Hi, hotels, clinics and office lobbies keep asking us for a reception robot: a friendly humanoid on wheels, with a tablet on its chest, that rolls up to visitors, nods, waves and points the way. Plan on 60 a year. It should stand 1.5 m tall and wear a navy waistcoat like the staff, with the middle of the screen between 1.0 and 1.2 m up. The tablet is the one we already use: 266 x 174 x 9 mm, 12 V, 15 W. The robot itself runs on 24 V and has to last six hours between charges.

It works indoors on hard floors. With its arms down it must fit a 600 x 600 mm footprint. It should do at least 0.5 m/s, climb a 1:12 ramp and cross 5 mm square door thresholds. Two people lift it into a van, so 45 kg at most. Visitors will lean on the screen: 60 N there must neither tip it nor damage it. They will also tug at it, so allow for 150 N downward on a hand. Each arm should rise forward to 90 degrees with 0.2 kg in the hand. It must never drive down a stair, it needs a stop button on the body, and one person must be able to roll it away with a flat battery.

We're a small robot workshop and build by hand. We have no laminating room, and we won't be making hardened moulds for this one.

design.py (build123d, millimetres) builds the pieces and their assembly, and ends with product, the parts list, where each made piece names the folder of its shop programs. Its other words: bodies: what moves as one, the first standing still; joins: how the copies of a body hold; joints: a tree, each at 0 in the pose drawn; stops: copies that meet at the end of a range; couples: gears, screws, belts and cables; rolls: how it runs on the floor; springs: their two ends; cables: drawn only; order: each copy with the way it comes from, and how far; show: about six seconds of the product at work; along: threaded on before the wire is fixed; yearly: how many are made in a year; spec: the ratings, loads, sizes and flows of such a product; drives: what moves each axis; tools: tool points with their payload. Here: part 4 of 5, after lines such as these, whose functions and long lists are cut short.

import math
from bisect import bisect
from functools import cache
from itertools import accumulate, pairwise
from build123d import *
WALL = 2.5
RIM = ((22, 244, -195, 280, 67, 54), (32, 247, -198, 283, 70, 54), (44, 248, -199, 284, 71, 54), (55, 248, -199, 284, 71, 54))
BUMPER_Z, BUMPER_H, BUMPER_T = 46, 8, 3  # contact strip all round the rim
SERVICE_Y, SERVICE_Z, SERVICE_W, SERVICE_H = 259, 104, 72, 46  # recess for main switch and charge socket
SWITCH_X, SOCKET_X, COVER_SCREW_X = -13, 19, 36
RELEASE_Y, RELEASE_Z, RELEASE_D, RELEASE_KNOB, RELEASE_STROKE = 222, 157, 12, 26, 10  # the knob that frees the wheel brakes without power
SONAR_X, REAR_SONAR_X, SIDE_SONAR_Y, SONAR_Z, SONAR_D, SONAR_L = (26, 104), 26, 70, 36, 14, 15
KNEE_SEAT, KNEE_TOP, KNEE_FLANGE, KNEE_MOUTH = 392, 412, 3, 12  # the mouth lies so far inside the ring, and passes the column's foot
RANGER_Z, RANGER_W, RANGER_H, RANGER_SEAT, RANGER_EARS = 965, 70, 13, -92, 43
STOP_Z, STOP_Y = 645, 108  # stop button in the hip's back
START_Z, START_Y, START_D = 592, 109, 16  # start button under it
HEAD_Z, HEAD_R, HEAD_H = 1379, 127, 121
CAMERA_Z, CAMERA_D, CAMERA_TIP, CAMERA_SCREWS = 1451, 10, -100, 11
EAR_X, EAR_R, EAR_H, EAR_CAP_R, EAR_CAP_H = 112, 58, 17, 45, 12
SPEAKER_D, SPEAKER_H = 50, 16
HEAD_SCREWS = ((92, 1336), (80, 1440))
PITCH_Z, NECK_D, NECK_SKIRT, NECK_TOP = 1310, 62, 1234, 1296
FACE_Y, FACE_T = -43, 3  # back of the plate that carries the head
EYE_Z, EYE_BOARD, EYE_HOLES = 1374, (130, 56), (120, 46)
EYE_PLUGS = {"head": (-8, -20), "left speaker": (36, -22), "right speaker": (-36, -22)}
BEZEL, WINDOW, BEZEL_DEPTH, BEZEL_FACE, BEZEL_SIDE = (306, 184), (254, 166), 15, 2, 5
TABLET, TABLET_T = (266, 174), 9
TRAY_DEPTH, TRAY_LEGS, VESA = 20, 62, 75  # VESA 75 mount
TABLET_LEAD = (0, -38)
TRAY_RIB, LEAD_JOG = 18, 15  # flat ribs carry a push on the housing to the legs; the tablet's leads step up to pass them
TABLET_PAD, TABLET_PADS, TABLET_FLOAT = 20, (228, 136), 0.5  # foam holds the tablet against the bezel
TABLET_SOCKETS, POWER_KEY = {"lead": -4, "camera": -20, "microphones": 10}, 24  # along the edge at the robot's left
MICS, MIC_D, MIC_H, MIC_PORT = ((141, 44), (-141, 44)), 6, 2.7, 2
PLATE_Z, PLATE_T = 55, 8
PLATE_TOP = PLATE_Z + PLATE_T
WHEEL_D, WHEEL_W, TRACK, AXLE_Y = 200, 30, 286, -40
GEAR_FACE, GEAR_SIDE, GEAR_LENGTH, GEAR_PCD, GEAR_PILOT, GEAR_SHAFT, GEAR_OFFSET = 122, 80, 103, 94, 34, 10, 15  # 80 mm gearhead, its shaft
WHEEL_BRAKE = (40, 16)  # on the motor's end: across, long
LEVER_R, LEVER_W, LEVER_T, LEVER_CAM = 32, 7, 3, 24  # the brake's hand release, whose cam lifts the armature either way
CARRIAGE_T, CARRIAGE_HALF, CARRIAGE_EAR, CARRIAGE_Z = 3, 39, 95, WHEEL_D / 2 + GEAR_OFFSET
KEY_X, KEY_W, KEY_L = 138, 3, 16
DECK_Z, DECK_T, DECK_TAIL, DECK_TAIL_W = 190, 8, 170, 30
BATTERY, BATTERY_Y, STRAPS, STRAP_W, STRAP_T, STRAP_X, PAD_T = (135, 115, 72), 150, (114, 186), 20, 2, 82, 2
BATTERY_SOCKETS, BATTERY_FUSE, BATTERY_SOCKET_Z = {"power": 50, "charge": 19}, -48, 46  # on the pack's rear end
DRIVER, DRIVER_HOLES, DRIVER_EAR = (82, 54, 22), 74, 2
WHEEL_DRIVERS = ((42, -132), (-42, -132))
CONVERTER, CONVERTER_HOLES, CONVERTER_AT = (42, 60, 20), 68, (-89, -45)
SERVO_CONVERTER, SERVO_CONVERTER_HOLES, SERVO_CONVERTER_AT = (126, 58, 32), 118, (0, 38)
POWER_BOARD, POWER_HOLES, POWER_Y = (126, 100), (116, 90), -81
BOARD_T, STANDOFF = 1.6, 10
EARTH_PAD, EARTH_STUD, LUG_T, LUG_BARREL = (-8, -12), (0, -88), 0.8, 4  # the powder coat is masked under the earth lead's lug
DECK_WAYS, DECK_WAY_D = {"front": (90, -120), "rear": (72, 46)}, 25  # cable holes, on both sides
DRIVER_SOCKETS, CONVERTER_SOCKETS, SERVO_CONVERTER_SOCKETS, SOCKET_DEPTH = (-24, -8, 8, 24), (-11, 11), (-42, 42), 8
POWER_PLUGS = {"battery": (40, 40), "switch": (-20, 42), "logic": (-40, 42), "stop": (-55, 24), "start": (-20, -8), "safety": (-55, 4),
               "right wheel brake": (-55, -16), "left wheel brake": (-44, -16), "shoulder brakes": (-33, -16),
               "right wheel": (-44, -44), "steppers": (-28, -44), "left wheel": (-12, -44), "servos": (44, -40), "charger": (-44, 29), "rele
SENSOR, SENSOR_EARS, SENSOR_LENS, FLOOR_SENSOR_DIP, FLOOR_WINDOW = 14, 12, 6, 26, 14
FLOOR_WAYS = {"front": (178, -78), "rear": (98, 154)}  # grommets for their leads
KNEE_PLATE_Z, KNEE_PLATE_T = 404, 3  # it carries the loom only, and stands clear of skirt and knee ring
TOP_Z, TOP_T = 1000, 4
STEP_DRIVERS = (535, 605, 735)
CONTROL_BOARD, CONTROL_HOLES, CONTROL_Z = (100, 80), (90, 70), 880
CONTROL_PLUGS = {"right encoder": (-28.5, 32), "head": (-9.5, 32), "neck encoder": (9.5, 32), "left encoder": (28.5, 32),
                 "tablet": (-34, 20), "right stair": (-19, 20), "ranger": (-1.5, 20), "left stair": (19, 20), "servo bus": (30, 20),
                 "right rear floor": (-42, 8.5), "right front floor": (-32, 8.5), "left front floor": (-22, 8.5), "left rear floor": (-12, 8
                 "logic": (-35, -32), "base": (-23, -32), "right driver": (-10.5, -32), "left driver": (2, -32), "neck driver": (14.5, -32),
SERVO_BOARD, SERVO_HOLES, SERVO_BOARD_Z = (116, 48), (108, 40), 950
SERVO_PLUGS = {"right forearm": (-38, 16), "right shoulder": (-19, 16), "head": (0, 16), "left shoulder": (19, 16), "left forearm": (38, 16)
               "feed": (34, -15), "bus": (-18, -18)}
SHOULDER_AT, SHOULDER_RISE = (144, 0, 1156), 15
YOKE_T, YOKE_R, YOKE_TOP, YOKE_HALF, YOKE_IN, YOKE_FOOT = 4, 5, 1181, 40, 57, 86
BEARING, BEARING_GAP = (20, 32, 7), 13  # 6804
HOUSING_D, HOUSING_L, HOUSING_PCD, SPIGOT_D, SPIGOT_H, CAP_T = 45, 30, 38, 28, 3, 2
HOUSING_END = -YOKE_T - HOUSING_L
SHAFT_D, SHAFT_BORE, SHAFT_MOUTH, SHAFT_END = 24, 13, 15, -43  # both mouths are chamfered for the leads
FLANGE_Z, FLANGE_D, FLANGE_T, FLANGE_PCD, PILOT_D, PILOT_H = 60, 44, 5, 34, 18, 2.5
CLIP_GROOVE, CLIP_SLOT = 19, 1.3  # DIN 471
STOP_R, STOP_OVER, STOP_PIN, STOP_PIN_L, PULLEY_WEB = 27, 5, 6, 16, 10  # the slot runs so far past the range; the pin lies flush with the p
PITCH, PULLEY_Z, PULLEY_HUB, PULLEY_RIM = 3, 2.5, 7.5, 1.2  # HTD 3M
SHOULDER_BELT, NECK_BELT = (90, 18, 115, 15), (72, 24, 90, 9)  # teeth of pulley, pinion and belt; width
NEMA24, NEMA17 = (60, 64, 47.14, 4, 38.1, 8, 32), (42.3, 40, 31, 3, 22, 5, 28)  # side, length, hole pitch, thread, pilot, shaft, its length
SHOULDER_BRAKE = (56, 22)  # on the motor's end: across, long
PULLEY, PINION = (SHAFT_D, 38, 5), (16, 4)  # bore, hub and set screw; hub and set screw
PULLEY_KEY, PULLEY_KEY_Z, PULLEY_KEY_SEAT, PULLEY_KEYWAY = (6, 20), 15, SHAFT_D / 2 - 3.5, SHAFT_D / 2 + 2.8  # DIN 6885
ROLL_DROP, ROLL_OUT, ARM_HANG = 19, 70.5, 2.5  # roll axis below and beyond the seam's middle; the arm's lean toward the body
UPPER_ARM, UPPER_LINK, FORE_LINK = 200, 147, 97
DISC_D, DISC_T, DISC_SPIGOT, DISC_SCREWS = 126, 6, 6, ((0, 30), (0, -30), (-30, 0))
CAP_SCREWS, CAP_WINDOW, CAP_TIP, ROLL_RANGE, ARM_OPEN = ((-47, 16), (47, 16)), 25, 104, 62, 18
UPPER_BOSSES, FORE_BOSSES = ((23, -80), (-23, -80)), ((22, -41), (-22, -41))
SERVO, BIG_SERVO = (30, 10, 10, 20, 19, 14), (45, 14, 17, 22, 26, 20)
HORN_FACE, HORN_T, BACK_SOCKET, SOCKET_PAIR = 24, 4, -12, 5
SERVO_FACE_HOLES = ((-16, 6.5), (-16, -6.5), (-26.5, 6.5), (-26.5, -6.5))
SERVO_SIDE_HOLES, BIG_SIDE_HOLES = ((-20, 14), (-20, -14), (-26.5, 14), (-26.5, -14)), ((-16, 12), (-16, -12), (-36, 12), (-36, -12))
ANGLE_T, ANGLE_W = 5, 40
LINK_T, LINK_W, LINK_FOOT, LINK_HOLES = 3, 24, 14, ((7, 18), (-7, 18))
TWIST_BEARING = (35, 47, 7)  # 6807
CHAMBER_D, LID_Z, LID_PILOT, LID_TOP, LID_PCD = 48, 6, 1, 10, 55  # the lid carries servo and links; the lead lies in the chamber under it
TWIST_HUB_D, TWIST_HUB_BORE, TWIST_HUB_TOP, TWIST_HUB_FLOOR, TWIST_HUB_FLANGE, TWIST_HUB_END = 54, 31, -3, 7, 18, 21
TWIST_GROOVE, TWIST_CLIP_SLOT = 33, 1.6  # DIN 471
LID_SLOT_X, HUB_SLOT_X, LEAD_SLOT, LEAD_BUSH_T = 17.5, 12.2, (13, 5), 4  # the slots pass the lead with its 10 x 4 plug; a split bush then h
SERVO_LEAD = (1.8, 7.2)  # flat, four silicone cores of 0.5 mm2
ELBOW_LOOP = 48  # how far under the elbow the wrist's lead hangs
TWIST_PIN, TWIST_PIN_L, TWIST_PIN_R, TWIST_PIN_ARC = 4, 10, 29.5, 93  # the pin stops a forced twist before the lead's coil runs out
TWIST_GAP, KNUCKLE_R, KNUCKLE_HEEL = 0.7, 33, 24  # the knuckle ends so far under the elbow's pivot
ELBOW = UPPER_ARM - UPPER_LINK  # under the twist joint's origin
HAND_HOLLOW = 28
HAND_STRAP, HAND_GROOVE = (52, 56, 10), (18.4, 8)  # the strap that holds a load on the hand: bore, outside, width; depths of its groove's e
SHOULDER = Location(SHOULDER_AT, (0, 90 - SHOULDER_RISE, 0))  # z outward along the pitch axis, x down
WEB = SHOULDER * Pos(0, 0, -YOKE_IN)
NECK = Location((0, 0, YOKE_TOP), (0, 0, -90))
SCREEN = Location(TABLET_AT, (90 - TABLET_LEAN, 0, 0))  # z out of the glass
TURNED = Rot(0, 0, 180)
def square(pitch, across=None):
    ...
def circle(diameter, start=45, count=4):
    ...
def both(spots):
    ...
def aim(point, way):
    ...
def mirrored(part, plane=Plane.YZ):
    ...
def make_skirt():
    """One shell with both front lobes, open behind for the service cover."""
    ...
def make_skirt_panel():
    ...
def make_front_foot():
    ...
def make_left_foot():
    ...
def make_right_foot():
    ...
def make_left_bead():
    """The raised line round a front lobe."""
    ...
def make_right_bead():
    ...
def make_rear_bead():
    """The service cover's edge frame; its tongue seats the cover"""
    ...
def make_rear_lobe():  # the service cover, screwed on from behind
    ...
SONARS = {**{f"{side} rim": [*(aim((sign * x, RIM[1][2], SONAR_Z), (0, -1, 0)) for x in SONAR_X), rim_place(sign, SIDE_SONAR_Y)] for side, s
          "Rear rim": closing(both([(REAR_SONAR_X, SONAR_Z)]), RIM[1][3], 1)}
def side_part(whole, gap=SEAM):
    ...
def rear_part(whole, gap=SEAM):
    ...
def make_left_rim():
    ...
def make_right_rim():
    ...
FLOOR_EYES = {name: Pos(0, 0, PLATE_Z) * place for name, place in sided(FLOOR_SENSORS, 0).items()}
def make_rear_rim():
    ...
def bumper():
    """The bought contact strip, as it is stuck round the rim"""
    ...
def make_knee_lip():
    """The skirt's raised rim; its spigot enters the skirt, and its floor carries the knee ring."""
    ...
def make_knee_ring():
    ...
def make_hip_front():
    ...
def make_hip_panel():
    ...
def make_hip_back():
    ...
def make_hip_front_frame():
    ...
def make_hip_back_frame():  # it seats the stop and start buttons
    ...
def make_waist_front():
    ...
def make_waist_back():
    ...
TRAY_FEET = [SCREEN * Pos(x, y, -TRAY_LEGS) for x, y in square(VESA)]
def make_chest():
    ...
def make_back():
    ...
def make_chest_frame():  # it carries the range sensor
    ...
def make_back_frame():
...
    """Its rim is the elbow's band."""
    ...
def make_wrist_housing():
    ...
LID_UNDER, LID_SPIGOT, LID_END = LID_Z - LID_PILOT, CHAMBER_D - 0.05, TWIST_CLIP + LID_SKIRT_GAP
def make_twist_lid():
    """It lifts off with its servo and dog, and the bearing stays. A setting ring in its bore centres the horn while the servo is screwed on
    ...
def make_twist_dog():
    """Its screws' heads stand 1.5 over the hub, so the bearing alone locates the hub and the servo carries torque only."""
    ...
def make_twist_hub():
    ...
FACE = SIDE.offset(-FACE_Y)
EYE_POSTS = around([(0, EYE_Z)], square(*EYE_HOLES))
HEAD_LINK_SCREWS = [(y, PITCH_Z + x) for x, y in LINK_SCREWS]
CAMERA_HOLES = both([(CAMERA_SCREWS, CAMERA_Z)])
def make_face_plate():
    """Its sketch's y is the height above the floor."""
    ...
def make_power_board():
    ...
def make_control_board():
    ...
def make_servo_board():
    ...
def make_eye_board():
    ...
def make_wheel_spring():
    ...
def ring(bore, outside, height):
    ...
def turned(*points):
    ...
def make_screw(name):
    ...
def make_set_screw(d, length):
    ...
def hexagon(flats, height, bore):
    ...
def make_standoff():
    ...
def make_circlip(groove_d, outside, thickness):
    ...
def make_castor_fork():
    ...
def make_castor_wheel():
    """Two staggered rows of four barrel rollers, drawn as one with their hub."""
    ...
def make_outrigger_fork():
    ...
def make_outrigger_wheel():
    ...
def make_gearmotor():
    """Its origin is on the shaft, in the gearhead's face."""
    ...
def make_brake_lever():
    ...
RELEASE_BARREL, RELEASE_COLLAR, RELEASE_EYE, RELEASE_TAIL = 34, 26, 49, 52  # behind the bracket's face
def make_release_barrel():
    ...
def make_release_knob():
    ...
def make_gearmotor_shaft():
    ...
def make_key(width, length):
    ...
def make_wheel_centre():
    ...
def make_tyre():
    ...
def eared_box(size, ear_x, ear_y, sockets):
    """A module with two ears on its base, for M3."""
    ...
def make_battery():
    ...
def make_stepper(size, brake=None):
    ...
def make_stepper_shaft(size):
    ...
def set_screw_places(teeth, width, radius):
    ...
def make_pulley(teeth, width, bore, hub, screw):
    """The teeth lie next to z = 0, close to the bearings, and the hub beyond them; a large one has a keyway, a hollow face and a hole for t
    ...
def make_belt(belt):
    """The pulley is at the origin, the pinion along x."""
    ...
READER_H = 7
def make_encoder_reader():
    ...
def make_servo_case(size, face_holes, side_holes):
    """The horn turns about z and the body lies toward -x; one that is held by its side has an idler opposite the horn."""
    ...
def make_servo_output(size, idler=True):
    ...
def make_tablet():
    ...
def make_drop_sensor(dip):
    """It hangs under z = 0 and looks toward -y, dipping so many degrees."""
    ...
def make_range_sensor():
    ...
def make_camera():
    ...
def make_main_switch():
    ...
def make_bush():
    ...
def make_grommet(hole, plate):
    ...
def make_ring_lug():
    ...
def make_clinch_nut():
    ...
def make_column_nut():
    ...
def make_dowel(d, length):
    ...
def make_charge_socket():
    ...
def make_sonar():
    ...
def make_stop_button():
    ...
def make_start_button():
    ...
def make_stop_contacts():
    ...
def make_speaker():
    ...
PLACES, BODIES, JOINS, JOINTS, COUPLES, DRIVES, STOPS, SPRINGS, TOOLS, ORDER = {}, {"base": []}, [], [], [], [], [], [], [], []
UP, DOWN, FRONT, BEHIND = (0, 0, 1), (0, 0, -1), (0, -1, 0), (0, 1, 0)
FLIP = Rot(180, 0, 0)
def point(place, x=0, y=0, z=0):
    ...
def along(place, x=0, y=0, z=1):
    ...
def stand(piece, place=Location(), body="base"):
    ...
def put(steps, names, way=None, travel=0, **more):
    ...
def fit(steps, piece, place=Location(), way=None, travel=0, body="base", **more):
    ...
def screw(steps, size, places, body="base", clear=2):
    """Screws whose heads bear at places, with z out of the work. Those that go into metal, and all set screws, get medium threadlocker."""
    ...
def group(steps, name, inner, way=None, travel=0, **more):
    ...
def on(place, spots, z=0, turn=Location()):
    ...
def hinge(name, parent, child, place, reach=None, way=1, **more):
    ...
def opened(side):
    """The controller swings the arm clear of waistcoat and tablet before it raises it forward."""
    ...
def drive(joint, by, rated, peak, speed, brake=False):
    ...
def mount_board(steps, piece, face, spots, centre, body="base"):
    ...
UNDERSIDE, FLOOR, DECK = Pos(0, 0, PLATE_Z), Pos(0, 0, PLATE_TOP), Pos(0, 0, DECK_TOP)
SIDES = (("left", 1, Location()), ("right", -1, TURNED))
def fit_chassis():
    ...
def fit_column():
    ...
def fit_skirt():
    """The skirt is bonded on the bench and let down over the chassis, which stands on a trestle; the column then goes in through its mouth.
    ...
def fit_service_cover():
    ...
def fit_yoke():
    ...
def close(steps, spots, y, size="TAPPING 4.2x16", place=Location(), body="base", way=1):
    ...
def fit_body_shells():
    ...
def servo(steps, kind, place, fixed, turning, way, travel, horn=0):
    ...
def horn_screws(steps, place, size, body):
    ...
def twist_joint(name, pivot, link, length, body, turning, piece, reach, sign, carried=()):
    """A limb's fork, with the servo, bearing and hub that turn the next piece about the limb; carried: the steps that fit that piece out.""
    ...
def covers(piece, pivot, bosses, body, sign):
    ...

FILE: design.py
def fit_arm(side, sign, turn):
    seam, name = turn * SHOULDER, side.capitalize()
    shoulder, upper, knuckle, fore, hand = (f"{side} {link}" for link in ("shoulder", "upper arm", "knuckle", "forearm", "hand"))
    arm = seam * ROLL
    elbow = arm * Pos(0, 0, -UPPER_ARM)
    wrist = elbow * Pos(0, 0, -FORE_LINK)
    out, down = along(seam), along(arm, z=-1)

    steps = []
    fit(steps, "Shoulder angle", seam, body=shoulder)
    fit(steps, "Shoulder disc", seam, along(seam, z=-1), 30, shoulder)
    screw(steps, "ISO7380 M3x8", on(seam, DISC_SCREWS, 0, FLIP), shoulder)
    group(ORDER, f"{side} shoulder", steps, out, 40)
    screw(ORDER, "ISO4762 M4x10", on(seam, circle(FLANGE_PCD, 0), ANGLE_Z + ANGLE_T), shoulder)
    roll = seam * Location(Plane(origin=(ROLL_DROP, 0, ROLL_OUT), x_dir=(0, 0, 1), z_dir=(0, 1, 0)))
    # The roll servo's torque limit is half of stall. The arm's weight closes the notch under the cap, so that way the limit is 1 N m, 25 N on a finger
    drive(f"{side} shoulder roll", servo(ORDER, "Big servo", roll, shoulder, upper, out, 70, SHOULDER_RISE + ARM_HANG), 4, 5, 45)
    screw(ORDER, "ISO4762 M2.5x10", [seam * spot for spot in ANGLE_SCREWS], shoulder)
    hinge(f"{side} shoulder roll", shoulder, upper, roll, (0, ROLL_RANGE), -1)

    inner = []
    bend = elbow * Location(Plane(origin=(0, 0, 0), x_dir=(0, 0, -1), z_dir=(0, 1, 0)))
    drive(f"{side} elbow", servo(inner, "Servo", bend, knuckle, fore, down, 70), 1.2, 3.4, 60)
    screw(inner, "ISO4762 M2.5x8", [arm * Pos(0, 0, -UPPER_LINK) * spot for spot in ELBOW_SCREWS], knuckle, clear=20)
    steps = twist_joint(f"{side} arm twist", arm, "Upper link", UPPER_LINK, upper, knuckle, "Knuckle", (-60, 90), sign, inner)
    hinge(f"{side} elbow", knuckle, fore, bend, (0, 90), after={f"{side} arm twist": 90})
    group(ORDER, f"{side} upper arm", steps, down, 50)
    horn_screws(ORDER, arm * Rot(90, 0, 0), BIG_SERVO, upper)

    steps = twist_joint(f"{side} wrist", elbow, "Fore link", FORE_LINK, fore, hand, "Hand", (-60, 60), sign)
    group(ORDER, f"{side} forearm", steps, down, 50)
    horn_screws(ORDER, elbow * Rot(90, 0, 0), SERVO, fore)
    TOOLS.append({"on": f"Hand-{len(PLACES['Hand'])}", "at": point(wrist, z=SOCKET_TOP - HAND_HOLLOW), "payload_kg": 0.2})
    strap = fit(ORDER, "Hand strap", wrist * Pos(0, 0, SOCKET_TOP - HAND_GROOVE[0] + 0.2), body=hand, in_place="wound")
    JOINS.append([strap, f"Hand-{len(PLACES['Hand'])}", "glue"])  # at one spot, so that it stays on when it is open

    covers(f"{name} forearm", elbow, FORE_BOSSES, fore, sign)
    covers(f"{name} upper arm", arm, UPPER_BOSSES, upper, sign)
    front = fit(ORDER, f"{name} cap front", seam, FRONT, 90, shoulder)
    fit(ORDER, f"{name} cap back", seam, BEHIND, 90, shoulder)
    close(ORDER, CAP_SCREWS, 2, "TAPPING 2.9x16", seam, shoulder, sign)
    JOINS.append([fit(ORDER, "Cap tip", seam, out, 20, shoulder), front, "glue"])


def fit_head():
    fit(ORDER, "Neck", way=UP, travel=30, body="neck")
    screw(ORDER, "ISO4762 M4x10", on(Pos(0, 0, NECK_FOOT), circle(FLANGE_PCD, 0), 5), "neck")
    drive("head pitch", servo(ORDER, "Servo", NOD * FLIP, "neck", "head", UP, 40), 1.2, 3.4, 45)
    screw(ORDER, "ISO4762 M2.5x8", NOD_SCREWS, "neck")
    hinge("head pitch", "neck", "head", NOD, (-15, 15))

    steps, face = [], FACE.location
    fit(steps, "Face plate", face, body="head")
    for way in (1, -1):
        fit(steps, "Head link", Location(Plane(origin=(0, 0, PITCH_Z), x_dir=(0, 0, way), z_dir=BEHIND)), BEHIND, 20, "head")
    screw(steps, "ISO4762 M3x6", on(face, HEAD_LINK_SCREWS, -LINK_T, FLIP), "head")
    fit(steps, "Camera", face * Pos(0, CAMERA_Z, FACE_T), FRONT, 20, "head")
    screw(steps, "ISO4762 M3x8", on(face, CAMERA_HOLES, 0, FLIP), "head")
    mount_board(steps, "Eye board", face * Pos(0, 0, FACE_T), EYE_POSTS, (0, EYE_Z), "head")
    group(ORDER, "head frame", steps, UP, 40)
    horn_screws(ORDER, NOD, SERVO, "head")

    steps = []
    shell = fit(steps, "Face shell", body="head")
    JOINS.extend([[fit(steps, "Visor", way=FRONT, travel=50, body="head"), shell, "glue"], [fit(steps, "Crown", way=UP, travel=60, body="head"), shell, "glue"]])
    for way in (1, -1):
        ear, inner = Location(Plane(origin=(way * EAR_X, 0, HEAD_Z), x_dir=BEHIND, z_dir=(way, 0, 0))), []
        ring = fit(inner, "Ear ring", ear, body="head")
        JOINS.append([fit(inner, "Speaker", ear * Pos(0, 0, EAR_H - 4), along(ear), 25, "head"), ring, "glue"])
        JOINS.append([fit(inner, "Ear cap", ear * Pos(0, 0, EAR_H - 2), along(ear), 15, "head"), ring, "glue"])
        group(steps, f"ear {way}", inner, along(ear), 20)
    screw(steps, "TAPPING 2.9x9.5", EAR_HOLES, "head")
    group(ORDER, "face", steps, FRONT, 180)
    fit(ORDER, "Head back", way=BEHIND, travel=190, body="head")
    close(ORDER, both(HEAD_SCREWS), FACE_Y, body="head")


def fit_front():
    # The waistcoat is sewn on the bench and put on whole
    yoke, back = (fit(ORDER, piece, way=BEHIND, travel=140) for piece in ("Vest yoke", "Vest back"))
    JOINS.append([back, yoke, "sew"])
    for side, sign, _ in SIDES:
        front = fit(ORDER, f"Vest {side}", front_place(sign), FRONT, 140)
        strap = fit(ORDER, f"{side.capitalize()} vest strap", strap_place(sign), (0, -0.8, 0.6), 160)
        JOINS.extend([[front, back, "sew"], [strap, front, "sew"], [strap, yoke, "sew"]])
    JOINS.extend([yoke, under, "rests"] for under in ("Back-1", "Collar-1"))
    out, steps = along(SCREEN), []
    tray = fit(steps, "Tablet tray", SCREEN)
    put(steps, [stand("Stair sensor", SCREEN * place) for place in STAIR_EYES.values()], along(SCREEN, z=-1), 20)
    screw(steps, "TAPPING 2.9x9.5", [SCREEN * place * Pos(0, 0, -2) * FLIP for place in STAIR_SCREWS])
    group(ORDER, "tray", steps, out, 80)
    screw(ORDER, "ISO4762 M4x8", [foot * Pos(0, 0, 4) for foot in TRAY_FEET])
    JOINS.extend([fit(ORDER, "Tablet pad", place, out, 20), tray, "glue"] for place in on(SCREEN, square(*TABLET_PADS), -BEZEL_FACE - TABLET_T - PAD_T))
    fit(ORDER, "Tablet", SCREEN * Pos(0, 0, -BEZEL_FACE), out, 30)
    JOINS.extend([fit(ORDER, "Microphone", place, out, 20), tray, "glue"] for place in on(SCREEN, MICS, -BEZEL_FACE - MIC_H))
    fit(ORDER, "Bezel", SCREEN, out, 30)
    screw(ORDER, "TAPPING 2.9x9.5", [SCREEN * spot for spot in BEZEL_HOLES])


WHEELS = fit_chassis()
fit_skirt()
fit_column()
fit_service_cover()
fit_yoke()
fit_body_shells()
for _side in SIDES:
    fit_arm(*_side)
fit_head()
fit_front()


# ================================================================ loom
# Each lead is drawn into its socket without its plug, and with its cores in one sheath
CABLES, BEND = [], 3.5  # bend radius in diameters
POWER_TOP, CONTROL_TOP = DECK * Pos(0, POWER_Y, STANDOFF + BOARD_T), SPINE.location * Pos(0, CONTROL_Z, STANDOFF + BOARD_T)
EYE_BACK = FACE.location * Pos(0, EYE_Z, FACE_T + STANDOFF)
SERVO_TOP = SPINE.location * Pos(0, SERVO_BOARD_Z, STANDOFF + BOARD_T)
PLUG, UNDER_PLATE = 3, PLATE_Z - 12  # a lead ends so far over its socket's floor; the height of the runs under the base plate
FLAT = SERVO_LEAD[0]
ABOVE_KNEE, BELOW_KNEE = KNEE_TOP + 10, KNEE_SEAT - 33
BORE_LANES = {"head servo": (0, 3.5), "head": (-3, -2), "camera": (3, -2)}


def cable(d, *way, finish="black rubber"):
    """A cable round corners; a body's name among them says what carries the next ones."""
    corners, body = [], "base"
    for item in way:
        if isinstance(item, str):
            body = item
        else:
            corners.append((body, Vector(*item)))
    legs = [b - a for (_, a), (_, b) in zip(corners, corners[1:])]
    wanted = [0, *(BEND * d * math.tan(math.radians(a.get_angle(b)) / 2) for a, b in zip(legs, legs[1:])), 0]
    room = [1, *(min(1, leg.length / (a + b + 1e-9)) for leg, a, b in zip(legs, wanted, wanted[1:])), 1]
    through = []
    for k, (body, corner) in enumerate(corners):
        for leg, side in zip((legs[max(k - 1, 0)], legs[min(k, len(legs) - 1)]), (-1, 1)):
            spot = corner + leg.normalized() * (side * wanted[k] * min(room[k], room[k + 1]))
            if not through or (spot - Vector(*through[-1][1])).length > 1:
                through.append([body, [round(v, 2) for v in spot], [round(v, 3) for v in leg.normalized()]])
    CABLES.append({"d": d, "finish": finish, "through": through})


def out_of(face, x, y, rise, floor=0):
    """The end of a lead in its socket, and the corner where it has risen so far."""
    return point(face, x, y, floor + PLUG), point(face, x, y, rise)


def power(plug, rise):
    return out_of(POWER_TOP, *POWER_PLUGS[plug], rise)


def control(plug, rise):
    return out_of(CONTROL_TOP, *CONTROL_PLUGS[plug], rise)


def lane(plug, rise, z):
    """From a plug of the control board, straight up or down to z."""
    end, corner = control(plug, rise)
    return end, corner, (*corner[:2], z)


def servo_lane(plug, rise, z):
    end, corner = out_of(SERVO_TOP, *SERVO_PLUGS[plug], rise)
    return end, corner, (*corner[:2], z)


def converter(socket, rise):
    return out_of(DECK * Pos(CONVERTER_AT), CONVERTER_SOCKETS[socket], 0, rise, CONVERTER[2] - SOCKET_DEPTH)


def servo_converter(socket, rise):
    return out_of(FLOOR * Pos(SERVO_CONVERTER_AT), SERVO_CONVERTER_SOCKETS[socket], 0, rise, SERVO_CONVERTER[2] - SOCKET_DEPTH)


def wheel_driver(sign, socket, rise):
    return out_of(FLOOR * Pos(WHEEL_DRIVERS[sign < 0]), sign * DRIVER_SOCKETS[socket], 0, rise, DRIVER[2] - SOCKET_DEPTH)


def step_driver(k, socket, rise):
    return out_of(SPINE.location, DRIVER_SOCKETS[socket], STEP_DRIVERS[k], rise, DRIVER[2] - SOCKET_DEPTH)


def down_deck(way, sign, x, y, top, low):
    return [(sign * (DECK_WAYS[way][0] + x), DECK_WAYS[way][1] + y, z) for z in (top, low)]


def up_knee(x):
    return [(x, KNEE_WAY[1], z) for z in (BELOW_KNEE, ABOVE_KNEE)]


def down_plate(x, y, top):
    return [(SONAR_WAY[0] + x, SONAR_WAY[1] + y, z) for z in (top, UNDER_PLATE - 8)]


def sonar(place, side):
    """The end of a lead in a sonar's back, on the side toward the next (1) or the last (-1) one, and its first corner."""
    x, y, _ = along(place)
    return [Vector(point(place, z=-depth)) + Vector(-y, x) * (2.5 * side) for depth in (SONAR_L, SONAR_L + 14)]


def sensor_lead(place):
    """The end of a lead in a drop sensor's back, and its first corner."""
    return [point(place, 0, back, -8) for back in (SENSOR / 2, 16)]


def wire_base():
    def pack(socket, out):
        return [(BATTERY_SOCKETS[socket], BATTERY_Y + BATTERY[1] / 2 + y, PLATE_TOP + BATTERY_SOCKET_Z) for y in (PLUG - SOCKET_DEPTH, out)]

    cable(8, *power("battery", 60), *down_deck("rear", 1, 0, 4, 270, 162), (BATTERY_SOCKETS["power"], 242, 162), *pack("power", 34)[::-1], finish="red rubber")
    # The service cover's three leads have slack to lay it down beside the robot
    cable(4.5, *power("switch", 56), *down_deck("rear", -1, 0, 5, 266, 170), (-76, 96, 168), (-92, 116, 165), (-92, 150, 90), (-92, 205, 90), (-60, 222, 135), (SWITCH_X, 218, 135),
          (SWITCH_X, 218, SERVICE_Z), (SWITCH_X, SERVICE_Y - 20, SERVICE_Z), finish="red rubber")
    cable(4.5, *pack("charge", 12), (24, 219, 146), (24, 130, 146), (36, 130, 174), (39, 217, 174), (39, 219, 120), (SOCKET_X + 3, 228, SERVICE_Z), (SOCKET_X + 3, SERVICE_Y - 15, SERVICE_Z))
    cable(2.6, *power("charger", 44), *down_deck("rear", -1, -7, 1, 254, 160), (-52, 200, 160), (-38, 200, 174), (-38, 120, 174), (-24, 120, 146), (-24, 211, 144), (8, 213, 142),
          (SOCKET_X - 5, 226, SERVICE_Z), (SOCKET_X - 3, SERVICE_Y - 15, SERVICE_Z), finish="yellow rubber")
    contact = RELEASE_Y - RELEASE_BARREL + 4
    cable(2.6, *power("release", 48), *down_deck("rear", -1, -5, 6.5, 258, 176), (-16, 100, 166), (-18, contact, RELEASE_Z), (0.8 - RELEASE_D / 2, contact, RELEASE_Z), finish="yellow rubber")
    for side, sign, _ in SIDES:
        cable(5, *power(f"{side} wheel", 40), *down_deck("front", sign, -3, -4, 250, 150), (*wheel_driver(sign, 3, 0)[1][:2], 120), wheel_driver(sign, 3, 0)[0], finish="red rubber")
        end, corner = wheel_driver(sign, 1, 70)
        cable(6, end, corner, f"{side} carriage", (corner[0], AXLE_Y - GEAR_SIDE / 2 + 2, corner[2] - 8))
        brake = (sign * (GEAR_FACE - GEAR_LENGTH - WHEEL_BRAKE[1] / 2), AXLE_Y - WHEEL_BRAKE[0] / 2, CARRIAGE_Z)
        cable(3, *power(f"{side} wheel brake", 50), *down_deck("front", sign, 3, 5, 260, 160), (brake[0], -100, 150), f"{side} carriage", (brake[0], -85, CARRIAGE_Z), brake)
        knob, lever = (RELEASE_Y - RELEASE_EYE, RELEASE_Z), (AXLE_Y, CARRIAGE_Z + LEVER_R)
        cable(1.5, "release knob", (sign, *knob), (sign * 8, *knob), f"{side} brake lever", (brake[0] - sign * 7, *lever), (brake[0] + sign * LEVER_T / 2, *lever), finish="stainless steel")
    pad, barrel = point(POWER_TOP, *EARTH_PAD, -BOARD_T), point(FLOOR * Pos(*EARTH_STUD), 0, -7, LUG_BARREL / 2)
    cable(2.6, pad, (*pad[:2], 150), (0, -102, 100), (0, -102, barrel[2]), barrel, finish="green rubber")
    cable(7, *power("servos", 40), *down_deck("rear", 1, 0, -5, 250, 150), (*servo_converter(1, 0)[1][:2], 125), servo_converter(1, 0)[0], finish="red rubber")
    cable(8, *servo_converter(0, 62), *down_deck("rear", -1, 0, -4, 280, 150)[::-1], (-44, -14, 305), (28, KNEE_WAY[1], 320), *up_knee(28), *servo_lane("feed", 62, 520)[::-1], finish="red rubber")
    cable(4, *power("logic", 30), *converter(0, 42)[::-1], finish="red rubber")
    cable(5.5, *power("stop", 76), (-52, 16, BELOW_KNEE), (-52, 16, 480), (-30, 66, 560), (-30, 76, STOP_Z - 40), (-8, 76, STOP_Z - 18), finish="yellow rubber")
    cable(4, *power("start", 86), (-50, 6, BELOW_KNEE), (-50, 6, 470), (-30, 56, 520), (0, 62, START_Z), (0, START_Y - 22, START_Z), finish="yellow rubber")
    cable(4, *converter(1, 66), *up_knee(-34), *lane("logic", 24, 480)[::-1], finish="red rubber")
    cable(5, *power("steppers", 60), *up_knee(-3), (DRIVER_SOCKETS[0], -43, 480), *step_driver(0, 0, 42)[::-1], finish="red rubber")
    for k in (0, 1):
        cable(5, *step_driver(k, 1, 42), *step_driver(k + 1, 0, 42)[::-1], finish="red rubber")
    cable(4.5, *power("safety", 70), *up_knee(7), *lane("safety", 50, 490)[::-1], finish="grey rubber")
    cable(3.5, *lane("base", 42, 470), *up_knee(-26)[::-1], *down_deck("front", -1, 5, -2, 262, 150), (*wheel_driver(-1, 2, 0)[1][:2], 115), wheel_driver(-1, 2, 0)[0], finish="grey rubber")
    cable(3.5, *wheel_driver(-1, 0, 40), *wheel_driver(1, 0, 40)[::-1], finish="grey rubber")

    # Under the base plate the leads pass between the drive wheels
    left, rear, right = SONARS["Left rim"], SONARS["Rear rim"], SONARS["Right rim"]
    chain = [*left, *rear, *right[::-1]]
    beside_wheel = [(116, -150, UNDER_PLATE), (116, 56, UNDER_PLATE)]
    beside_castor = [(100, 126, UNDER_PLATE), (22, 160, UNDER_PLATE)]
    ways = [[], beside_wheel, beside_castor, [], *([(-x, y, z) for x, y, z in way[::-1]] for way in (beside_castor, beside_wheel)), []]
    cable(2.6, *wheel_driver(1, 2, 36), *down_plate(2, 1, PLATE_TOP + 36), (0, -155, SONAR_Z), *sonar(chain[0], -1)[::-1], finish="grey rubber")
    for first, way, second in zip(chain, ways, chain[1:]):
        cable(2.6, *sonar(first, 1), *way, *sonar(second, -1)[::-1], finish="grey rubber")

    # Each floor sensor has a lead of its own, which rises through the base plate beside it
    for (side, sign, _), lanes in zip(SIDES, ((37, 43), (-19, -41))):
        ways = {"front": [*down_deck("front", sign, -4, 4, 268, 140), (sign * 108, -152, 110), (sign * 172, -152, 90)], "rear": [*down_deck("rear", sign, 7, 1, 240, 148), (sign * 74, 100, 148)]}
        for (end, way), x in zip(ways.items(), lanes):
            grommet = [(sign * FLOOR_WAYS[end][0], FLOOR_WAYS[end][1], z) for z in (way[-1][2], UNDER_PLATE - 2)]
            cable(2.6, *lane(f"{side} {end} floor", 58, 640), (x + sign * 6, -88, 560), *up_knee(x)[::-1], *way, *grommet, *sensor_lead(FLOOR_EYES[f"{side} {end}"])[::-1], finish="grey rubber")
    # The three contact strips plug into each other at the rim's joints, and end in a resistor; their lead passes a notch in the front joint
    nose = [(x, RIM[-1][2] + y, BUMPER_Z + BUMPER_H / 2) for x, y in ((0, 14), (0, -1))]
    cable(2.6, *lane("bumper", 52, 500), *up_knee(-12)[::-1], *down_deck("front", -1, -1, 7, 268, 140), *down_plate(0, -2.2, PLATE_TOP + 44), (0, -184, UNDER_PLATE - 8), *nose, finish="grey rubber")

def wire_chest():
    for k, (name, rise) in enumerate((("right", 42), ("left", 34), ("neck", 26))):
        cable(3.5, *control(f"{name} driver", rise), *step_driver(k, 2, rise + STANDOFF + BOARD_T)[::-1], finish="grey rubber")
    cable(4.5, *step_driver(2, 3, 40), (62, -36, 800), (62, 30, 850), (20, 66, 960), (0, -NECK_MOTOR, 1080), point(NECK, NECK_MOTOR, 0, -YOKE_T - NEMA17[1]))
    reader = HOUSING_END - CAP_T - READER_H
    cable(3, *lane("neck encoder", 32, 1070), (10, -19, 1095), *[point(NECK, HOUSING_PCD / 2, 0, z) for z in (reader - 14, reader)], finish="grey rubber")
    for (side, sign, turn), k, rise in zip(SIDES, (1, 0), (52, 62)):
        web = turn * WEB
        gland = point(web, SHOULDER_MOTOR, -sign * NEMA24[0] / 2, 1 - NEMA24[1])
        cable(4.5, *step_driver(k, 3, rise), (sign * 56, -rise, 790), (sign * 56, -rise, 930), (gland[0], -47, 980), (gland[0], -47, gland[2]), gland)
        cable(3, *lane(f"{side} encoder", 32, 1098), *[point(web, HOUSING_PCD / 2, 0, z) for z in (reader - 19, reader)], finish="grey rubber")

    def brake(sign, turn, *spots):
        return [point(turn * WEB, SHOULDER_MOTOR + x, sign * y, -YOKE_T - NEMA24[1] - SHOULDER_BRAKE[1] / 2) for x, y in spots]

    edge = SHOULDER_BRAKE[0] / 2
    cable(4, *power("shoulder brakes", 64), *up_knee(16), (66, -40, 520), (66, -40, 920), (56, -38, 960), (56, -38, 1020), *brake(1, Location(), (0, -edge - 22), (0, -edge)))
    cable(4, *brake(1, Location(), (0, edge), (0, edge + 22)), *brake(-1, TURNED, (0, edge + 22), (0, edge)))
    cable(3, *control("servo bus", 22), (17, -35, 912), (12, -35, 928), *servo_lane("bus", 22, 0)[1::-1], finish="grey rubber")
    hollow, bay = TRAY_DEPTH - WALL - 3, TABLET[0] / 2 + 8

    def plug(y):
        return (TABLET[0] / 2 - SOCKET_DEPTH + PLUG, y, TABLET_MID), (bay, y, TABLET_MID)

    def tablet(socket, x, y, back):
        """From an angled plug in the tablet's edge, along the bay, behind the tablet and out through the tray's floor."""
        side, hole = TABLET_SOCKETS[socket], Vector(TABLET_LEAD) + Vector(x, y)
        return [point(SCREEN, *spot) for spot in (*plug(side), (bay, hole.Y + 4, -hollow), (118, hole.Y + LEAD_JOG, -hollow),
                                                  (hole.X, hole.Y + LEAD_JOG, -hollow), (hole.X, hole.Y, -hollow), (hole.X, hole.Y, -back))]

    for k, (x, y) in enumerate(MICS):
        way = ((x, y, -BEZEL_FACE - MIC_H), (x, y, -hollow), *[(math.copysign(118, x), v, -hollow) for v in (y, 20 + 3 * k)], (bay, 20 + 3 * k, -hollow), *plug(TABLET_SOCKETS["microphones"] + 2 - 4 * k)[::-1])
        cable(1.5, *[point(SCREEN, *spot) for spot in way], finish="grey rubber")

    def up_neck(name, top):
        x, y = BORE_LANES[name]
        return (x, y, 1115), (x, y, 1140), "neck", (x, y, NECK_FOOT + top)

    cable(4.5, *lane("tablet", 37, 950), (-39, -45, 980), (-39, -45, 1015), *tablet("lead", -3, 3, 96)[::-1], finish="grey rubber")
    for side, sign, _ in SIDES:
        hole = Vector(TABLET_LEAD) + Vector(sign * 4.5, -6)
        way = [point(SCREEN, *spot) for spot in ((hole.X, hole.Y, -96), (hole.X, hole.Y, -32), (sign * 24, -54, -32))]
        cable(2.6, *lane(f"{side} stair", 32, 1020), *way, *sensor_lead(SCREEN * STAIR_EYES[f"{side} stair"])[::-1], finish="grey rubber")
    cable(3, *lane("ranger", 42, RANGER_Z), (0, RANGER_SEAT + 8, RANGER_Z), finish="grey rubber")
    cable(FLAT, *servo_lane("head", 22, 1075), (0, 3.5, 1095), *up_neck("head servo", 12), (SOCKET_PAIR, 0, 1270), (SOCKET_PAIR, 0, PITCH_Z - SERVO[0] + 1))
    cable(3.5, *tablet("camera", 3.5, -2, 84), (3.5, -46, 1075), *up_neck("camera", 10), (5, -17, 1273), (5, -17, 1318), "head", (8, 12, 1365), (5, -22, 1414),
          (5, -53, 1416), (5, -53, CAMERA_Z - 9), finish="grey rubber")
    cable(3.5, *lane("head", 32, 1075), *up_neck("head", 10), (-5, -17, 1273), (-5, -17, 1316), "head", (-8, 2, 1345), *out_of(EYE_BACK, *EYE_PLUGS["head"], -40, -2 * PLUG)[::-1], finish="grey rubber")
    for side, sign, _ in SIDES:
        cable(2.6, "head", *out_of(EYE_BACK, *EYE_PLUGS[f"{side} speaker"], -40, -2 * PLUG), (sign * 80, 0, HEAD_Z), (sign * (EAR_X + EAR_H - 2 - SPEAKER_H), 0, HEAD_Z))


def wire_arm(side, sign, turn):
    seam = turn * SHOULDER
    arm = seam * ROLL
    twist, elbow = arm * Pos(0, 0, -UPPER_LINK), arm * Pos(0, 0, -UPPER_ARM)
    shoulder, upper, knuckle, fore = (f"{side} {link}" for link in ("shoulder", "upper arm", "knuckle", "forearm"))
    heel, back, pair = ROLL_OUT - BIG_SERVO[0] + 1, LID_TOP + 2 * SERVO[3] - 1, SOCKET_PAIR
    top = SERVO[0] - ELBOW - 1

    def at(place, *spots):
        return [point(place, *spot) for spot in spots]

    def through_shaft(chain, x):
        return (*servo_lane(f"{side} {chain}", 22, 1085), *at(turn * WEB, (x, 0, -66), (x, 0, SHAFT_END)), shoulder, *at(seam, (x, 0, -20)))

    # One turn of the forearm's lead stands on edge in the twist joint's chamber, and winds and unwinds like a clock spring; the longer side of the range winds it up
    chamber = (TWIST_HUB_TOP + LID_UNDER) / 2
    coil = [(*circle(2 * (LID_SLOT_X + 1.5 - k * 0.6), 0, 8)[sign * k], chamber) for k in range(1, 8)]
    cable(FLAT, *through_shaft("shoulder", 1.5), *at(seam, (3, 1, 7), (16, pair, 16), (16, pair, heel)))
    cable(FLAT, shoulder, *at(seam, (22, -pair, heel), (22, -pair, 14), (-1, -pair, 14), (-1, -pair, ROLL_OUT + 23)),
          upper, *at(arm, (22, -pair, -40), (BACK_SOCKET, -pair, -76)), *at(twist, (BACK_SOCKET, -pair, back)))
    cable(FLAT, *through_shaft("forearm", -1.5), *at(seam, (-1.5, 0, 8), (-1, pair, 24), (-1, pair, ROLL_OUT + 23)),
          upper, *at(arm, (22, pair, -40), (10, pair, -80)), *at(twist, (LID_SLOT_X, 0, 40), (LID_SLOT_X, 0, chamber), *coil[:4]),
          knuckle, *at(twist, *coil[4:], (HUB_SLOT_X, 0, chamber), (HUB_SLOT_X, 0, -12), (3, pair, top + 6), (3, pair, top)))
    # The wrist's lead hangs in a loop beside its servo, which pays out as the elbow bends
    cable(FLAT, knuckle, *at(twist, (-3.5, -pair, top), (-3.5, -pair, -14), (13, -2.5, -14), (13, 0, -ELBOW - KNUCKLE_HEEL - 6)),
          fore, *at(elbow, (11, 17, -33), (11, 17, -ELBOW_LOOP), (BACK_SOCKET, 17, -ELBOW_LOOP), (BACK_SOCKET, 17, -33),
                    (BACK_SOCKET, -pair, -33), (BACK_SOCKET, -pair, back - FORE_LINK)))


CLEAT_T, CLEAT_LAP, CLEAT_SLIT = 3, 5, 1.5


def cleat(way, slot, z):
    """A rubber comb over a plate's slot: it holds each cable off the edge and takes its weight off the plugs."""
    with BuildPart() as comb:
        with BuildSketch():
            with Locations(way):
                SlotOverall(*(size + 2 * CLEAT_LAP for size in slot))
            for lead in CABLES:
                for (_, (x, y, start), _), (_, end, _) in zip(lead["through"], lead["through"][1:]):
                    if (start - z) * (end[2] - z) < 0 and abs(x - way[0]) < slot[0] / 2 and abs(y - way[1]) < slot[1] / 2:
                        with Locations((x, y)):
                            if lead["d"] == FLAT:
                                SlotOverall(*SERVO_LEAD[::-1], mode=Mode.SUBTRACT)
                            else:
                                Circle(lead["d"] / 2, mode=Mode.SUBTRACT)
                            Rectangle(CLEAT_SLIT, slot[1], align=(Align.CENTER, Align.MIN if y > way[1] else Align.MAX), mode=Mode.SUBTRACT)
        extrude(amount=CLEAT_T)
    return comb.part


def make_knee_cleat():
    return cleat(KNEE_WAY, KNEE_SLOT, KNEE_PLATE_Z)


def make_top_cleat():
    return cleat(TOP_WAY, TOP_SLOT, TOP_Z)


wire_base()
wire_chest()
for _side in SIDES:
    wire_arm(*_side)


def copies(piece, shape):
    return [place * shape for place in PLACES[piece]]


if __name__ == "__main__":
    assembly = Compound(children=[
        *copies("Base plate", make_base_plate()),  # Base plate
        *copies("Carriage", make_carriage()),  # Carriage
        *copies("Wheel hub", make_wheel_hub()),  # Wheel hub
        *copies("Guide rod", make_guide_rod()),  # Guide rod
        *copies("Wheel spring", make_wheel_spring()),  # Wheel spring
        *copies("Droop pad", make_droop_pad()),  # Droop pad
        *copies("Release bracket", make_release_bracket()),  # Release bracket
        *copies("Battery strap", make_battery_strap()),  # Battery strap
        *copies("Battery chock", make_battery_chock()),  # Battery chock
        *copies("Battery pad", make_battery_pad()),  # Battery pad
        *copies("Tablet pad", make_tablet_pad()),  # Tablet pad
        *copies("Knee cleat", make_knee_cleat()),  # Knee cleat
        *copies("Top cleat", make_top_cleat()),  # Top cleat
        *copies("Lead bush", make_lead_bush()),  # Lead bush
        *copies("Deck post", make_deck_post()),  # Deck post
        *copies("Deck", make_deck()),  # Deck
        *copies("Column", make_column()),  # Column
        *copies("Column foot", make_column_foot()),  # Column foot
        *copies("Knee plate", make_knee_plate()),  # Knee plate
        *copies("Spine", make_spine()),  # Spine
        *copies("Top plate", make_top_plate()),  # Top plate
        *copies("Tablet bracket", make_tablet_bracket()),  # Tablet bracket
        *copies("Yoke", make_yoke()),  # Yoke
        *copies("Bearing housing", make_bearing_housing()),  # Bearing housing
        *copies("Bearing spacer", make_bearing_spacer()),  # Bearing spacer
        *copies("Inner spacer", make_inner_spacer()),  # Inner spacer
        *copies("Bearing cap", make_bearing_cap()),  # Bearing cap
        *copies("Hollow shaft", make_hollow_shaft()),  # Hollow shaft
        *copies("Shoulder angle", make_shoulder_angle()),  # Shoulder angle
        *copies("Upper link", make_upper_link()),  # Upper link
        *copies("Fore link", make_fore_link()),  # Fore link
        *copies("Head link", make_head_link()),  # Head link
        *copies("Twist housing", make_twist_housing()),  # Twist housing
        *copies("Wrist housing", make_wrist_housing()),  # Wrist housing
        *copies("Twist lid", make_twist_lid()),  # Twist lid
        *copies("Twist hub", make_twist_hub()),  # Twist hub
        *copies("Twist dog", make_twist_dog()),  # Twist dog
        *copies("Face plate", make_face_plate()),  # Face plate
        *copies("Power board", make_power_board()),  # Power board
        *copies("Control board", make_control_board()),  # Control board
        *copies("Servo board", make_servo_board()),  # Servo board
        *copies("Eye board", make_eye_board()),  # Eye board
        *copies("Visor", make_visor()),  # Visor
        *copies("Vest left", make_vest_left()),  # Vest left
        *copies("Vest right", make_vest_right()),  # Vest right
        *copies("Vest back", make_vest_back()),  # Vest back
        *copies("Vest yoke", make_vest_yoke()),  # Vest yoke
        *copies("Left vest strap", make_left_vest_strap()),  # Left vest strap
        *copies("Right vest strap", make_right_vest_strap()),  # Right vest strap
        *copies("Skirt", make_skirt()),  # Skirt
        *copies("Skirt panel", make_skirt_panel()),  # Skirt panel
        *copies("Front foot", make_front_foot()),  # Front foot
        *copies("Left foot", make_left_foot()),  # Left foot
        *copies("Right foot", make_right_foot()),  # Right foot
        *copies("Left bead", make_left_bead()),  # Left bead
        *copies("Right bead", make_right_bead()),  # Right bead
        *copies("Rear bead", make_rear_bead()),  # Rear bead
        *copies("Rear lobe", make_rear_lobe()),  # Rear lobe
        *copies("Left rim", make_left_rim()),  # Left rim
        *copies("Right rim", make_right_rim()),  # Right rim
        *copies("Rear rim", make_rear_rim()),  # Rear rim
        *copies("Knee lip", make_knee_lip()),  # Knee lip
        *copies("Knee ring", make_knee_ring()),  # Knee ring
        *copies("Hip front", make_hip_front()),  # Hip front
        *copies("Hip panel", make_hip_panel()),  # Hip panel
        *copies("Hip back", make_hip_back()),  # Hip back
        *copies("Hip front frame", make_hip_front_frame()),  # Hip front frame
        *copies("Hip back frame", make_hip_back_frame()),  # Hip back frame
        *copies("Waist front", make_waist_front()),  # Waist front
        *copies("Waist back", make_waist_back()),  # Waist back
        *copies("Chest", make_chest()),  # Chest
        *copies("Back", make_back()),  # Back
        *copies("Chest frame", make_chest_frame()),  # Chest frame
        *copies("Back frame", make_back_frame()),  # Back frame
        *copies("Collar", make_collar()),  # Collar
        *copies("Neck", make_neck()),  # Neck
        *copies("Face shell", make_face_shell()),  # Face shell
        *copies("Head back", make_head_back()),  # Head back
        *copies("Crown", make_crown()),  # Crown
        *copies("Ear ring", make_ear_ring()),  # Ear ring
        *copies("Ear cap", make_ear_cap()),  # Ear cap
        *copies("Bezel", make_bezel()),  # Bezel
        *copies("Tablet tray", make_tray()),  # Tablet tray
        *copies("Shoulder disc", make_shoulder_disc()),  # Shoulder disc
        *copies("Knuckle", make_knuckle()),  # Knuckle
        *copies("Hand", make_hand()),  # Hand
        *copies("Cap tip", make_cap_tip()),  # Cap tip
        *copies("Left cap front", make_left_cap_front()),  # Left cap front
        *copies("Left cap back", make_left_cap_back()),  # Left cap back
        *copies("Left upper arm front", make_left_upper_front()),  # Left upper arm front
        *copies("Left upper arm back", make_left_upper_back()),  # Left upper arm back
        *copies("Left forearm front", make_left_fore_front()),  # Left forearm front
        *copies("Left forearm back", make_left_fore_back()),  # Left forearm back
        *copies("Right cap front", make_right_cap_front()),  # Right cap front
        *copies("Right cap back", make_right_cap_back()),  # Right cap back
        *copies("Right upper arm front", make_right_upper_front()),  # Right upper arm front
        *copies("Right upper arm back", make_right_upper_back()),  # Right upper arm back
        *copies("Right forearm front", make_right_fore_front()),  # Right forearm front
        *copies("Right forearm back", make_right_fore_back()),  # Right forearm back
        *copies("Castor fork", make_castor_fork()),  # Castor fork
        *copies("Castor wheel", make_castor_wheel()),  # Castor wheel
        *copies("Outrigger fork", make_outrigger_fork()),  # Outrigger fork
        *copies("Outrigger wheel", make_outrigger_wheel()),  # Outrigger wheel
        *copies("Gearmotor", make_gearmotor()),  # Gearmotor
        *copies("Gearmotor shaft", make_gearmotor_shaft()),  # Gearmotor shaft
        *copies("Brake lever", make_brake_lever()),  # Brake lever
        *copies("Release barrel", make_release_barrel()),  # Release barrel
        *copies("Release knob", make_release_knob()),  # Release knob
        *copies("Release nut", hexagon(17, 3, RELEASE_D)),  # Release nut
        *copies("Key", make_key(KEY_W, KEY_L)),  # Key
        *copies("Pulley key", make_key(*PULLEY_KEY)),  # Pulley key
        *copies("Grommet", make_grommet(GROMMET, PLATE_T)),  # Grommet
        *copies("Deck grommet", make_grommet(DECK_WAY_D, DECK_T)),  # Deck grommet
        *copies("Ring lug", make_ring_lug()),  # Ring lug
        *copies("Hub washer", ring(4.3, 16, 1.5)),  # Hub washer
        *copies("Wheel centre", make_wheel_centre()),  # Wheel centre
        *copies("Tyre", make_tyre()),  # Tyre
        *copies("Bush", make_bush()),  # Bush
        *copies("Battery", make_battery()),  # Battery
        *copies("Wheel driver", eared_box(DRIVER, DRIVER_HOLES / 2, 0, DRIVER_SOCKETS)),  # Wheel driver
        *copies("Stepper driver", eared_box(DRIVER, DRIVER_HOLES / 2, 0, DRIVER_SOCKETS)),  # Stepper driver
        *copies("Converter", eared_box(CONVERTER, 0, CONVERTER_HOLES / 2, CONVERTER_SOCKETS)),  # Converter
        *copies("Servo converter", eared_box(SERVO_CONVERTER, SERVO_CONVERTER_HOLES / 2, 0, SERVO_CONVERTER_SOCKETS)),  # Servo converter
        *copies("Standoff", make_standoff()),  # Standoff
        *copies("Column nut", make_column_nut()),  # Column nut
        *copies("Clinch nut", make_clinch_nut()),  # Clinch nut
        *copies("Main switch", make_main_switch()),  # Main switch
        *copies("Charge socket", make_charge_socket()),  # Charge socket
        *copies("Socket nut", hexagon(19, 3, 16)),  # Socket nut
        *copies("Sonar", make_sonar()),  # Sonar
        *copies("Floor sensor", make_drop_sensor(FLOOR_SENSOR_DIP)),  # Floor sensor
        *copies("Stair sensor", make_drop_sensor(0)),  # Stair sensor
        *copies("Left bumper", side_part(bumper(), 1)),  # Left bumper
        *copies("Right bumper", mirrored(side_part(bumper(), 1))),  # Right bumper
        *copies("Rear bumper", rear_part(bumper(), 1)),  # Rear bumper
        *copies("Stop button", make_stop_button()),  # Stop button
        *copies("Stop contacts", make_stop_contacts()),  # Stop contacts
        *copies("Start button", make_start_button()),  # Start button
        *copies("Start nut", hexagon(19, 3, START_D)),  # Start nut
        *copies("Bearing 6804 inner", ring(BEARING[0], 23.8, BEARING[2])),  # Bearing 6804 inner
        *copies("Bearing 6804 outer", ring(24.3, *BEARING[1:])),  # Bearing 6804 outer
        *copies("Bearing 6807 inner", ring(TWIST_BEARING[0], 38.8, TWIST_BEARING[2])),  # Bearing 6807 inner
        *copies("Bearing 6807 outer", ring(39, *TWIST_BEARING[1:])),  # Bearing 6807 outer
        *copies("Circlip", make_circlip(CLIP_GROOVE, 24, 1.2)),  # Circlip
        *copies("Twist circlip", make_circlip(TWIST_GROOVE, 38.6, 1.5)),  # Twist circlip
        *copies("Encoder ring", ring(BEARING[0] + 0.05, 30, 4)),  # Encoder ring
        *copies("Encoder reader", make_encoder_reader()),  # Encoder reader
        *copies("Stop pin", make_dowel(STOP_PIN, STOP_PIN_L)),  # Stop pin
        *copies("Twist pin", make_dowel(TWIST_PIN, TWIST_PIN_L)),  # Twist pin
        *copies("Shoulder stepper", make_stepper(NEMA24, SHOULDER_BRAKE)),  # Shoulder stepper
        *copies("Shoulder stepper shaft", make_stepper_shaft(NEMA24)),  # Shoulder stepper shaft
        *copies("Neck stepper", make_stepper(NEMA17)),  # Neck stepper
        *copies("Neck stepper shaft", make_stepper_shaft(NEMA17)),  # Neck stepper shaft
        *copies("Shoulder pulley", make_pulley(SHOULDER_BELT[0], SHOULDER_BELT[3], *PULLEY)),  # Shoulder pulley
        *copies("Shoulder pinion", make_pulley(SHOULDER_BELT[1], SHOULDER_BELT[3], NEMA24[5], *PINION)),  # Shoulder pinion
        *copies("Shoulder belt", make_belt(SHOULDER_BELT)),  # Shoulder belt
        *copies("Neck pulley", make_pulley(NECK_BELT[0], NECK_BELT[3], *PULLEY)),  # Neck pulley
        *copies("Neck pinion", make_pulley(NECK_BELT[1], NECK_BELT[3], NEMA17[5], *PINION)),  # Neck pinion
        *copies("Neck belt", make_belt(NECK_BELT)),  # Neck belt
        *copies("Set screw M4x5", make_set_screw(4, 5)),  # Set screw M4x5
        *copies("Set screw M5x6", make_set_screw(5, 6)),  # Set screw M5x6
        *copies("Twist servo case", make_servo_case(SERVO, SERVO_FACE_HOLES, ())),  # Twist servo case
        *copies("Twist servo output", make_servo_output(SERVO, False)),  # Twist servo output
        *copies("Servo case", make_servo_case(SERVO, (), SERVO_SIDE_HOLES)),  # Servo case
        *copies("Servo output", make_servo_output(SERVO)),  # Servo output
        *copies("Big servo case", make_servo_case(BIG_SERVO, (), BIG_SIDE_HOLES)),  # Big servo case
        *copies("Big servo output", make_servo_output(BIG_SERVO)),  # Big servo output
        *copies("Tablet", make_tablet()),  # Tablet
        *copies("Range sensor", make_range_sensor()),  # Range sensor
        *copies("Camera", make_camera()),  # Camera
        *copies("Speaker", make_speaker()),  # Speaker
        *copies("Microphone", turned((0, 0), (MIC_D / 2, 0), (MIC_D / 2, MIC_H), (0, MIC_H))),  # Microphone
        *copies("Hand strap", ring(*HAND_STRAP)),  # Hand strap
        *copies("Screw M2.5x6", make_screw("ISO4762 M2.5x6")),  # Screw M2.5x6
        *copies("Screw M2.5x8", make_screw("ISO4762 M2.5x8")),  # Screw M2.5x8
        *copies("Screw M2.5x10", make_screw("ISO4762 M2.5x10")),  # Screw M2.5x10
        *copies("Screw M3x6", make_screw("ISO4762 M3x6")),  # Screw M3x6
        *copies("Screw M3x8", make_screw("ISO4762 M3x8")),  # Screw M3x8
        *copies("Screw M3x10", make_screw("ISO4762 M3x10")),  # Screw M3x10
        *copies("Screw M3x16", make_screw("ISO4762 M3x16")),  # Screw M3x16
        *copies("Screw M4x8", make_screw("ISO4762 M4x8")),  # Screw M4x8
        *copies("Screw M4x10", make_screw("ISO4762 M4x10")),  # Screw M4x10
        *copies("Screw M4x12", make_screw("ISO4762 M4x12")),  # Screw M4x12
        *copies("Screw M5x10", make_screw("ISO4762 M5x10")),  # Screw M5x10
        *copies("Screw M8x20", make_screw("ISO4762 M8x20")),  # Screw M8x20
        *copies("Screw button M3x8", make_screw("ISO7380 M3x8")),  # Screw button M3x8
        *copies("Screw button M3x10", make_screw("ISO7380 M3x10")),  # Screw button M3x10
        *copies("Screw button M4x8", make_screw("ISO7380 M4x8")),  # Screw button M4x8
        *copies("Screw button M4x10", make_screw("ISO7380 M4x10")),  # Screw button M4x10
        *copies("Screw button M4x12", make_screw("ISO7380 M4x12")),  # Screw button M4x12
        *copies("Screw button M4x16", make_screw("ISO7380 M4x16")),  # Screw button M4x16
        *copies("Screw button M5x12", make_screw("ISO7380 M5x12")),  # Screw button M5x12
        *copies("Screw button M5x14", make_screw("ISO7380 M5x14")),  # Screw button M5x14
        *copies("Screw button M6x20", make_screw("ISO7380 M6x20")),  # Screw button M6x20
        *copies("Screw tapping 2.9x9.5", make_screw("TAPPING 2.9x9.5")),  # Screw tapping 2.9x9.5
        *copies("Screw tapping 2.9x16", make_screw("TAPPING 2.9x16")),  # Screw tapping 2.9x16
        *copies("Screw tapping 4.2x16", make_screw("TAPPING 4.2x16")),  # Screw tapping 4.2x16
        *copies("Screw tapping 4.2x22", make_screw("TAPPING 4.2x22")),  # Screw tapping 4.2x22
    ])

WHITE, BLUE, GREY, DARK, NAVY = "#eeeeec paint", "#1b2f86 paint", "#4a4744 paint", "#252326 paint", "#1d1b36 fabric"
POWDER, ZINC, BLACKENED, BARE = "black paint", "zinc steel", "blackened steel", "white plastic"
PA12, ABS, STEEL, C45, ALU, SHEET = "PA12", "ABS", "mild steel S235", "steel C45", "aluminium 6061-T6", "aluminium 5052-H32"
THREAD_PITCH = {2.5: 0.45, 3: 0.5, 4: 0.7, 5: 0.8, 8: 1.25, 12: 1, 16: 1, 22: 1.5}


def made(folder, material, finish):
    return {"folder": folder, "material": material, "finish": finish}


def bought(name, material, finish, grams, *threads, **more):
    return {"bought": name, "material": material, "finish": finish, "grams": grams, **({"threads": sum(threads, [])} if threads else {}), **more}


def thread(d, places, depth, male=False):
    return [{"male": male, "d": d, "pitch": THREAD_PITCH[d], "from": point(place), "to": point(place, z=-depth)} for place in places]


def pulley_entry(teeth, width, bore, hub, screw, grams):
    return bought(f"timing pulley HTD 3M, {teeth} teeth, {width} mm belt, bore {bore}", "aluminium 6061", "aluminium", grams, thread(screw, set_screw_places(teeth, width, hub / 2), (hub - bore) / 2))


def belt_entry(belt, grams):
    return bought(f"timing belt round-tooth 3 mm, {belt[3]} wide, endless, {belt[2] * PITCH} long, {belt[2]} teeth", "rubber", "black rubber", grams, flexible=True)


def servo_entries(kind, name, size, face_holes, side_holes, grams):
    faces = (Pos(0, 0, HORN_FACE), FLIP * Pos(0, 0, HORN_FACE))[:1 + bool(side_holes)]
    case = on(Location(), face_holes, size[3]) + [aim((x, size[2], z), BEHIND) for x, z in side_holes]
    return {f"{kind} case": bought(name, "aluminium", "black plastic", grams - 10, thread(2.5, case, 6)),
            f"{kind} output": bought(name, "steel", "aluminium", 10, thread(2.5, [spot for face in faces for spot in on(face, circle(size[5]))], HORN_T), thread(4, faces, 5))}


CASTOR = "omni-wheel castor 50 x 28, two rows of polyurethane rollers, fixed fork with side plate, 55 high, 30 kg"
OUTRIGGER = "fixed castor, side plate, 50 x 14 polyurethane, 54 high, 30 kg"
BUMPER, START_BUTTON = "contact strip 8 x 3, self-adhesive rubber, cut to length, 5 V", "stainless start button with a 16 mm barrel and nut, makes while pressed, 24 V 3 A"
GEARMOTOR = "brushless geared motor 80 mm, 24 V 60 W 3000 rpm, 50:1, with Hall sensors and a spring-applied brake 0.06 N m, 24 V 0.2 A, with hand release"
PULL_KNOB = "pull knob for control wires, M12 barrel and nut, latches at both ends of its 10 mm stroke, with a contact that makes when pulled, 24 V 0.5 A"
WHEEL = "drive wheel 200 x 30, solid rubber on aluminium"
BIG_STEPPER = "NEMA stepper motor 24, 60 x 64, D shaft 8 x 32 for 160 N at 15 mm, 1.9 N m, 2.8 A, with a spring-applied brake 1 N m, 24 V 0.45 A"
STEPPER = "NEMA stepper motor 17, 42 x 40, D shaft 5, 0.42 N m, 1.7 A"
STOP_BUTTON, SOCKET = "emergency stop switch, latching mushroom 40, for a 22 mm hole, 2 NC contacts 24 V 3 A", "circular connector GX16, 4 pins, panel socket, 5 A"
BEARING_6807, ENCODER = "ball bearing 6807-2RS C3, 35 x 47 x 7", "magnetic encoder ring and reader 30, bore 20, absolute, 5 V"
OPEN = {**opened("left"), **opened("right")}

product = {
    "name": "Reception robot with chest tablet",
    "yearly": 60,
    "pieces": {
        "Base plate": made("base_plate", STEEL, POWDER),
        "Carriage": made("carriage", STEEL, ZINC),
        "Wheel hub": made("wheel_hub", C45, BLACKENED),
        "Guide rod": made("guide_rod", C45, "ground steel"),
        "Wheel spring": made("wheel_spring", "stainless steel 304", "stainless steel"),
        "Droop pad": made("droop_pad", "rubber", "black rubber"),
        "Release bracket": made("release_bracket", SHEET, "aluminium"),
        "Battery strap": made("battery_strap", STEEL, ZINC),
        "Battery chock": made("battery_chock", STEEL, ZINC),
        "Battery pad": made("battery_pad", "foam", "black foam"),
        "Tablet pad": made("tablet_pad", "foam", "black foam"),
        "Knee cleat": made("knee_cleat", "rubber", "black rubber"),
        "Top cleat": made("top_cleat", "rubber", "black rubber"),
        "Lead bush": made("lead_bush", "rubber", "black rubber"),
        "Deck post": made("deck_post", ALU, "aluminium"),
        "Deck": made("deck", ALU, "aluminium"),
        "Column": made("column", STEEL, POWDER),
        "Column foot": made("column_foot", STEEL, POWDER),
        "Knee plate": made("knee_plate", STEEL, POWDER),
        "Spine": made("spine", STEEL, POWDER),
        "Top plate": made("top_plate", STEEL, POWDER),
        "Tablet bracket": made("tablet_bracket", STEEL, ZINC),
        "Yoke": made("yoke", SHEET, "aluminium"),
        "Bearing housing": made("bearing_housing", ALU, "aluminium"),
        "Bearing spacer": made("bearing_spacer", ALU, "aluminium"),
        "Inner spacer": made("inner_spacer", ALU, "aluminium"),
        "Bearing cap": made("bearing_cap", SHEET, "aluminium"),
        "Hollow shaft": made("hollow_shaft", C45, BLACKENED),
        "Shoulder angle": made("shoulder_angle", STEEL, ZINC),
        "Upper link": made("upper_link", SHEET, "aluminium"),
        "Fore link": made("fore_link", SHEET, "aluminium"),
        "Head link": made("head_link", SHEET, "aluminium"),
        "Twist housing": made("twist_housing", ALU, "#1b2f86 anodised"),
        "Wrist housing": made("wrist_housing", ALU, "aluminium"),
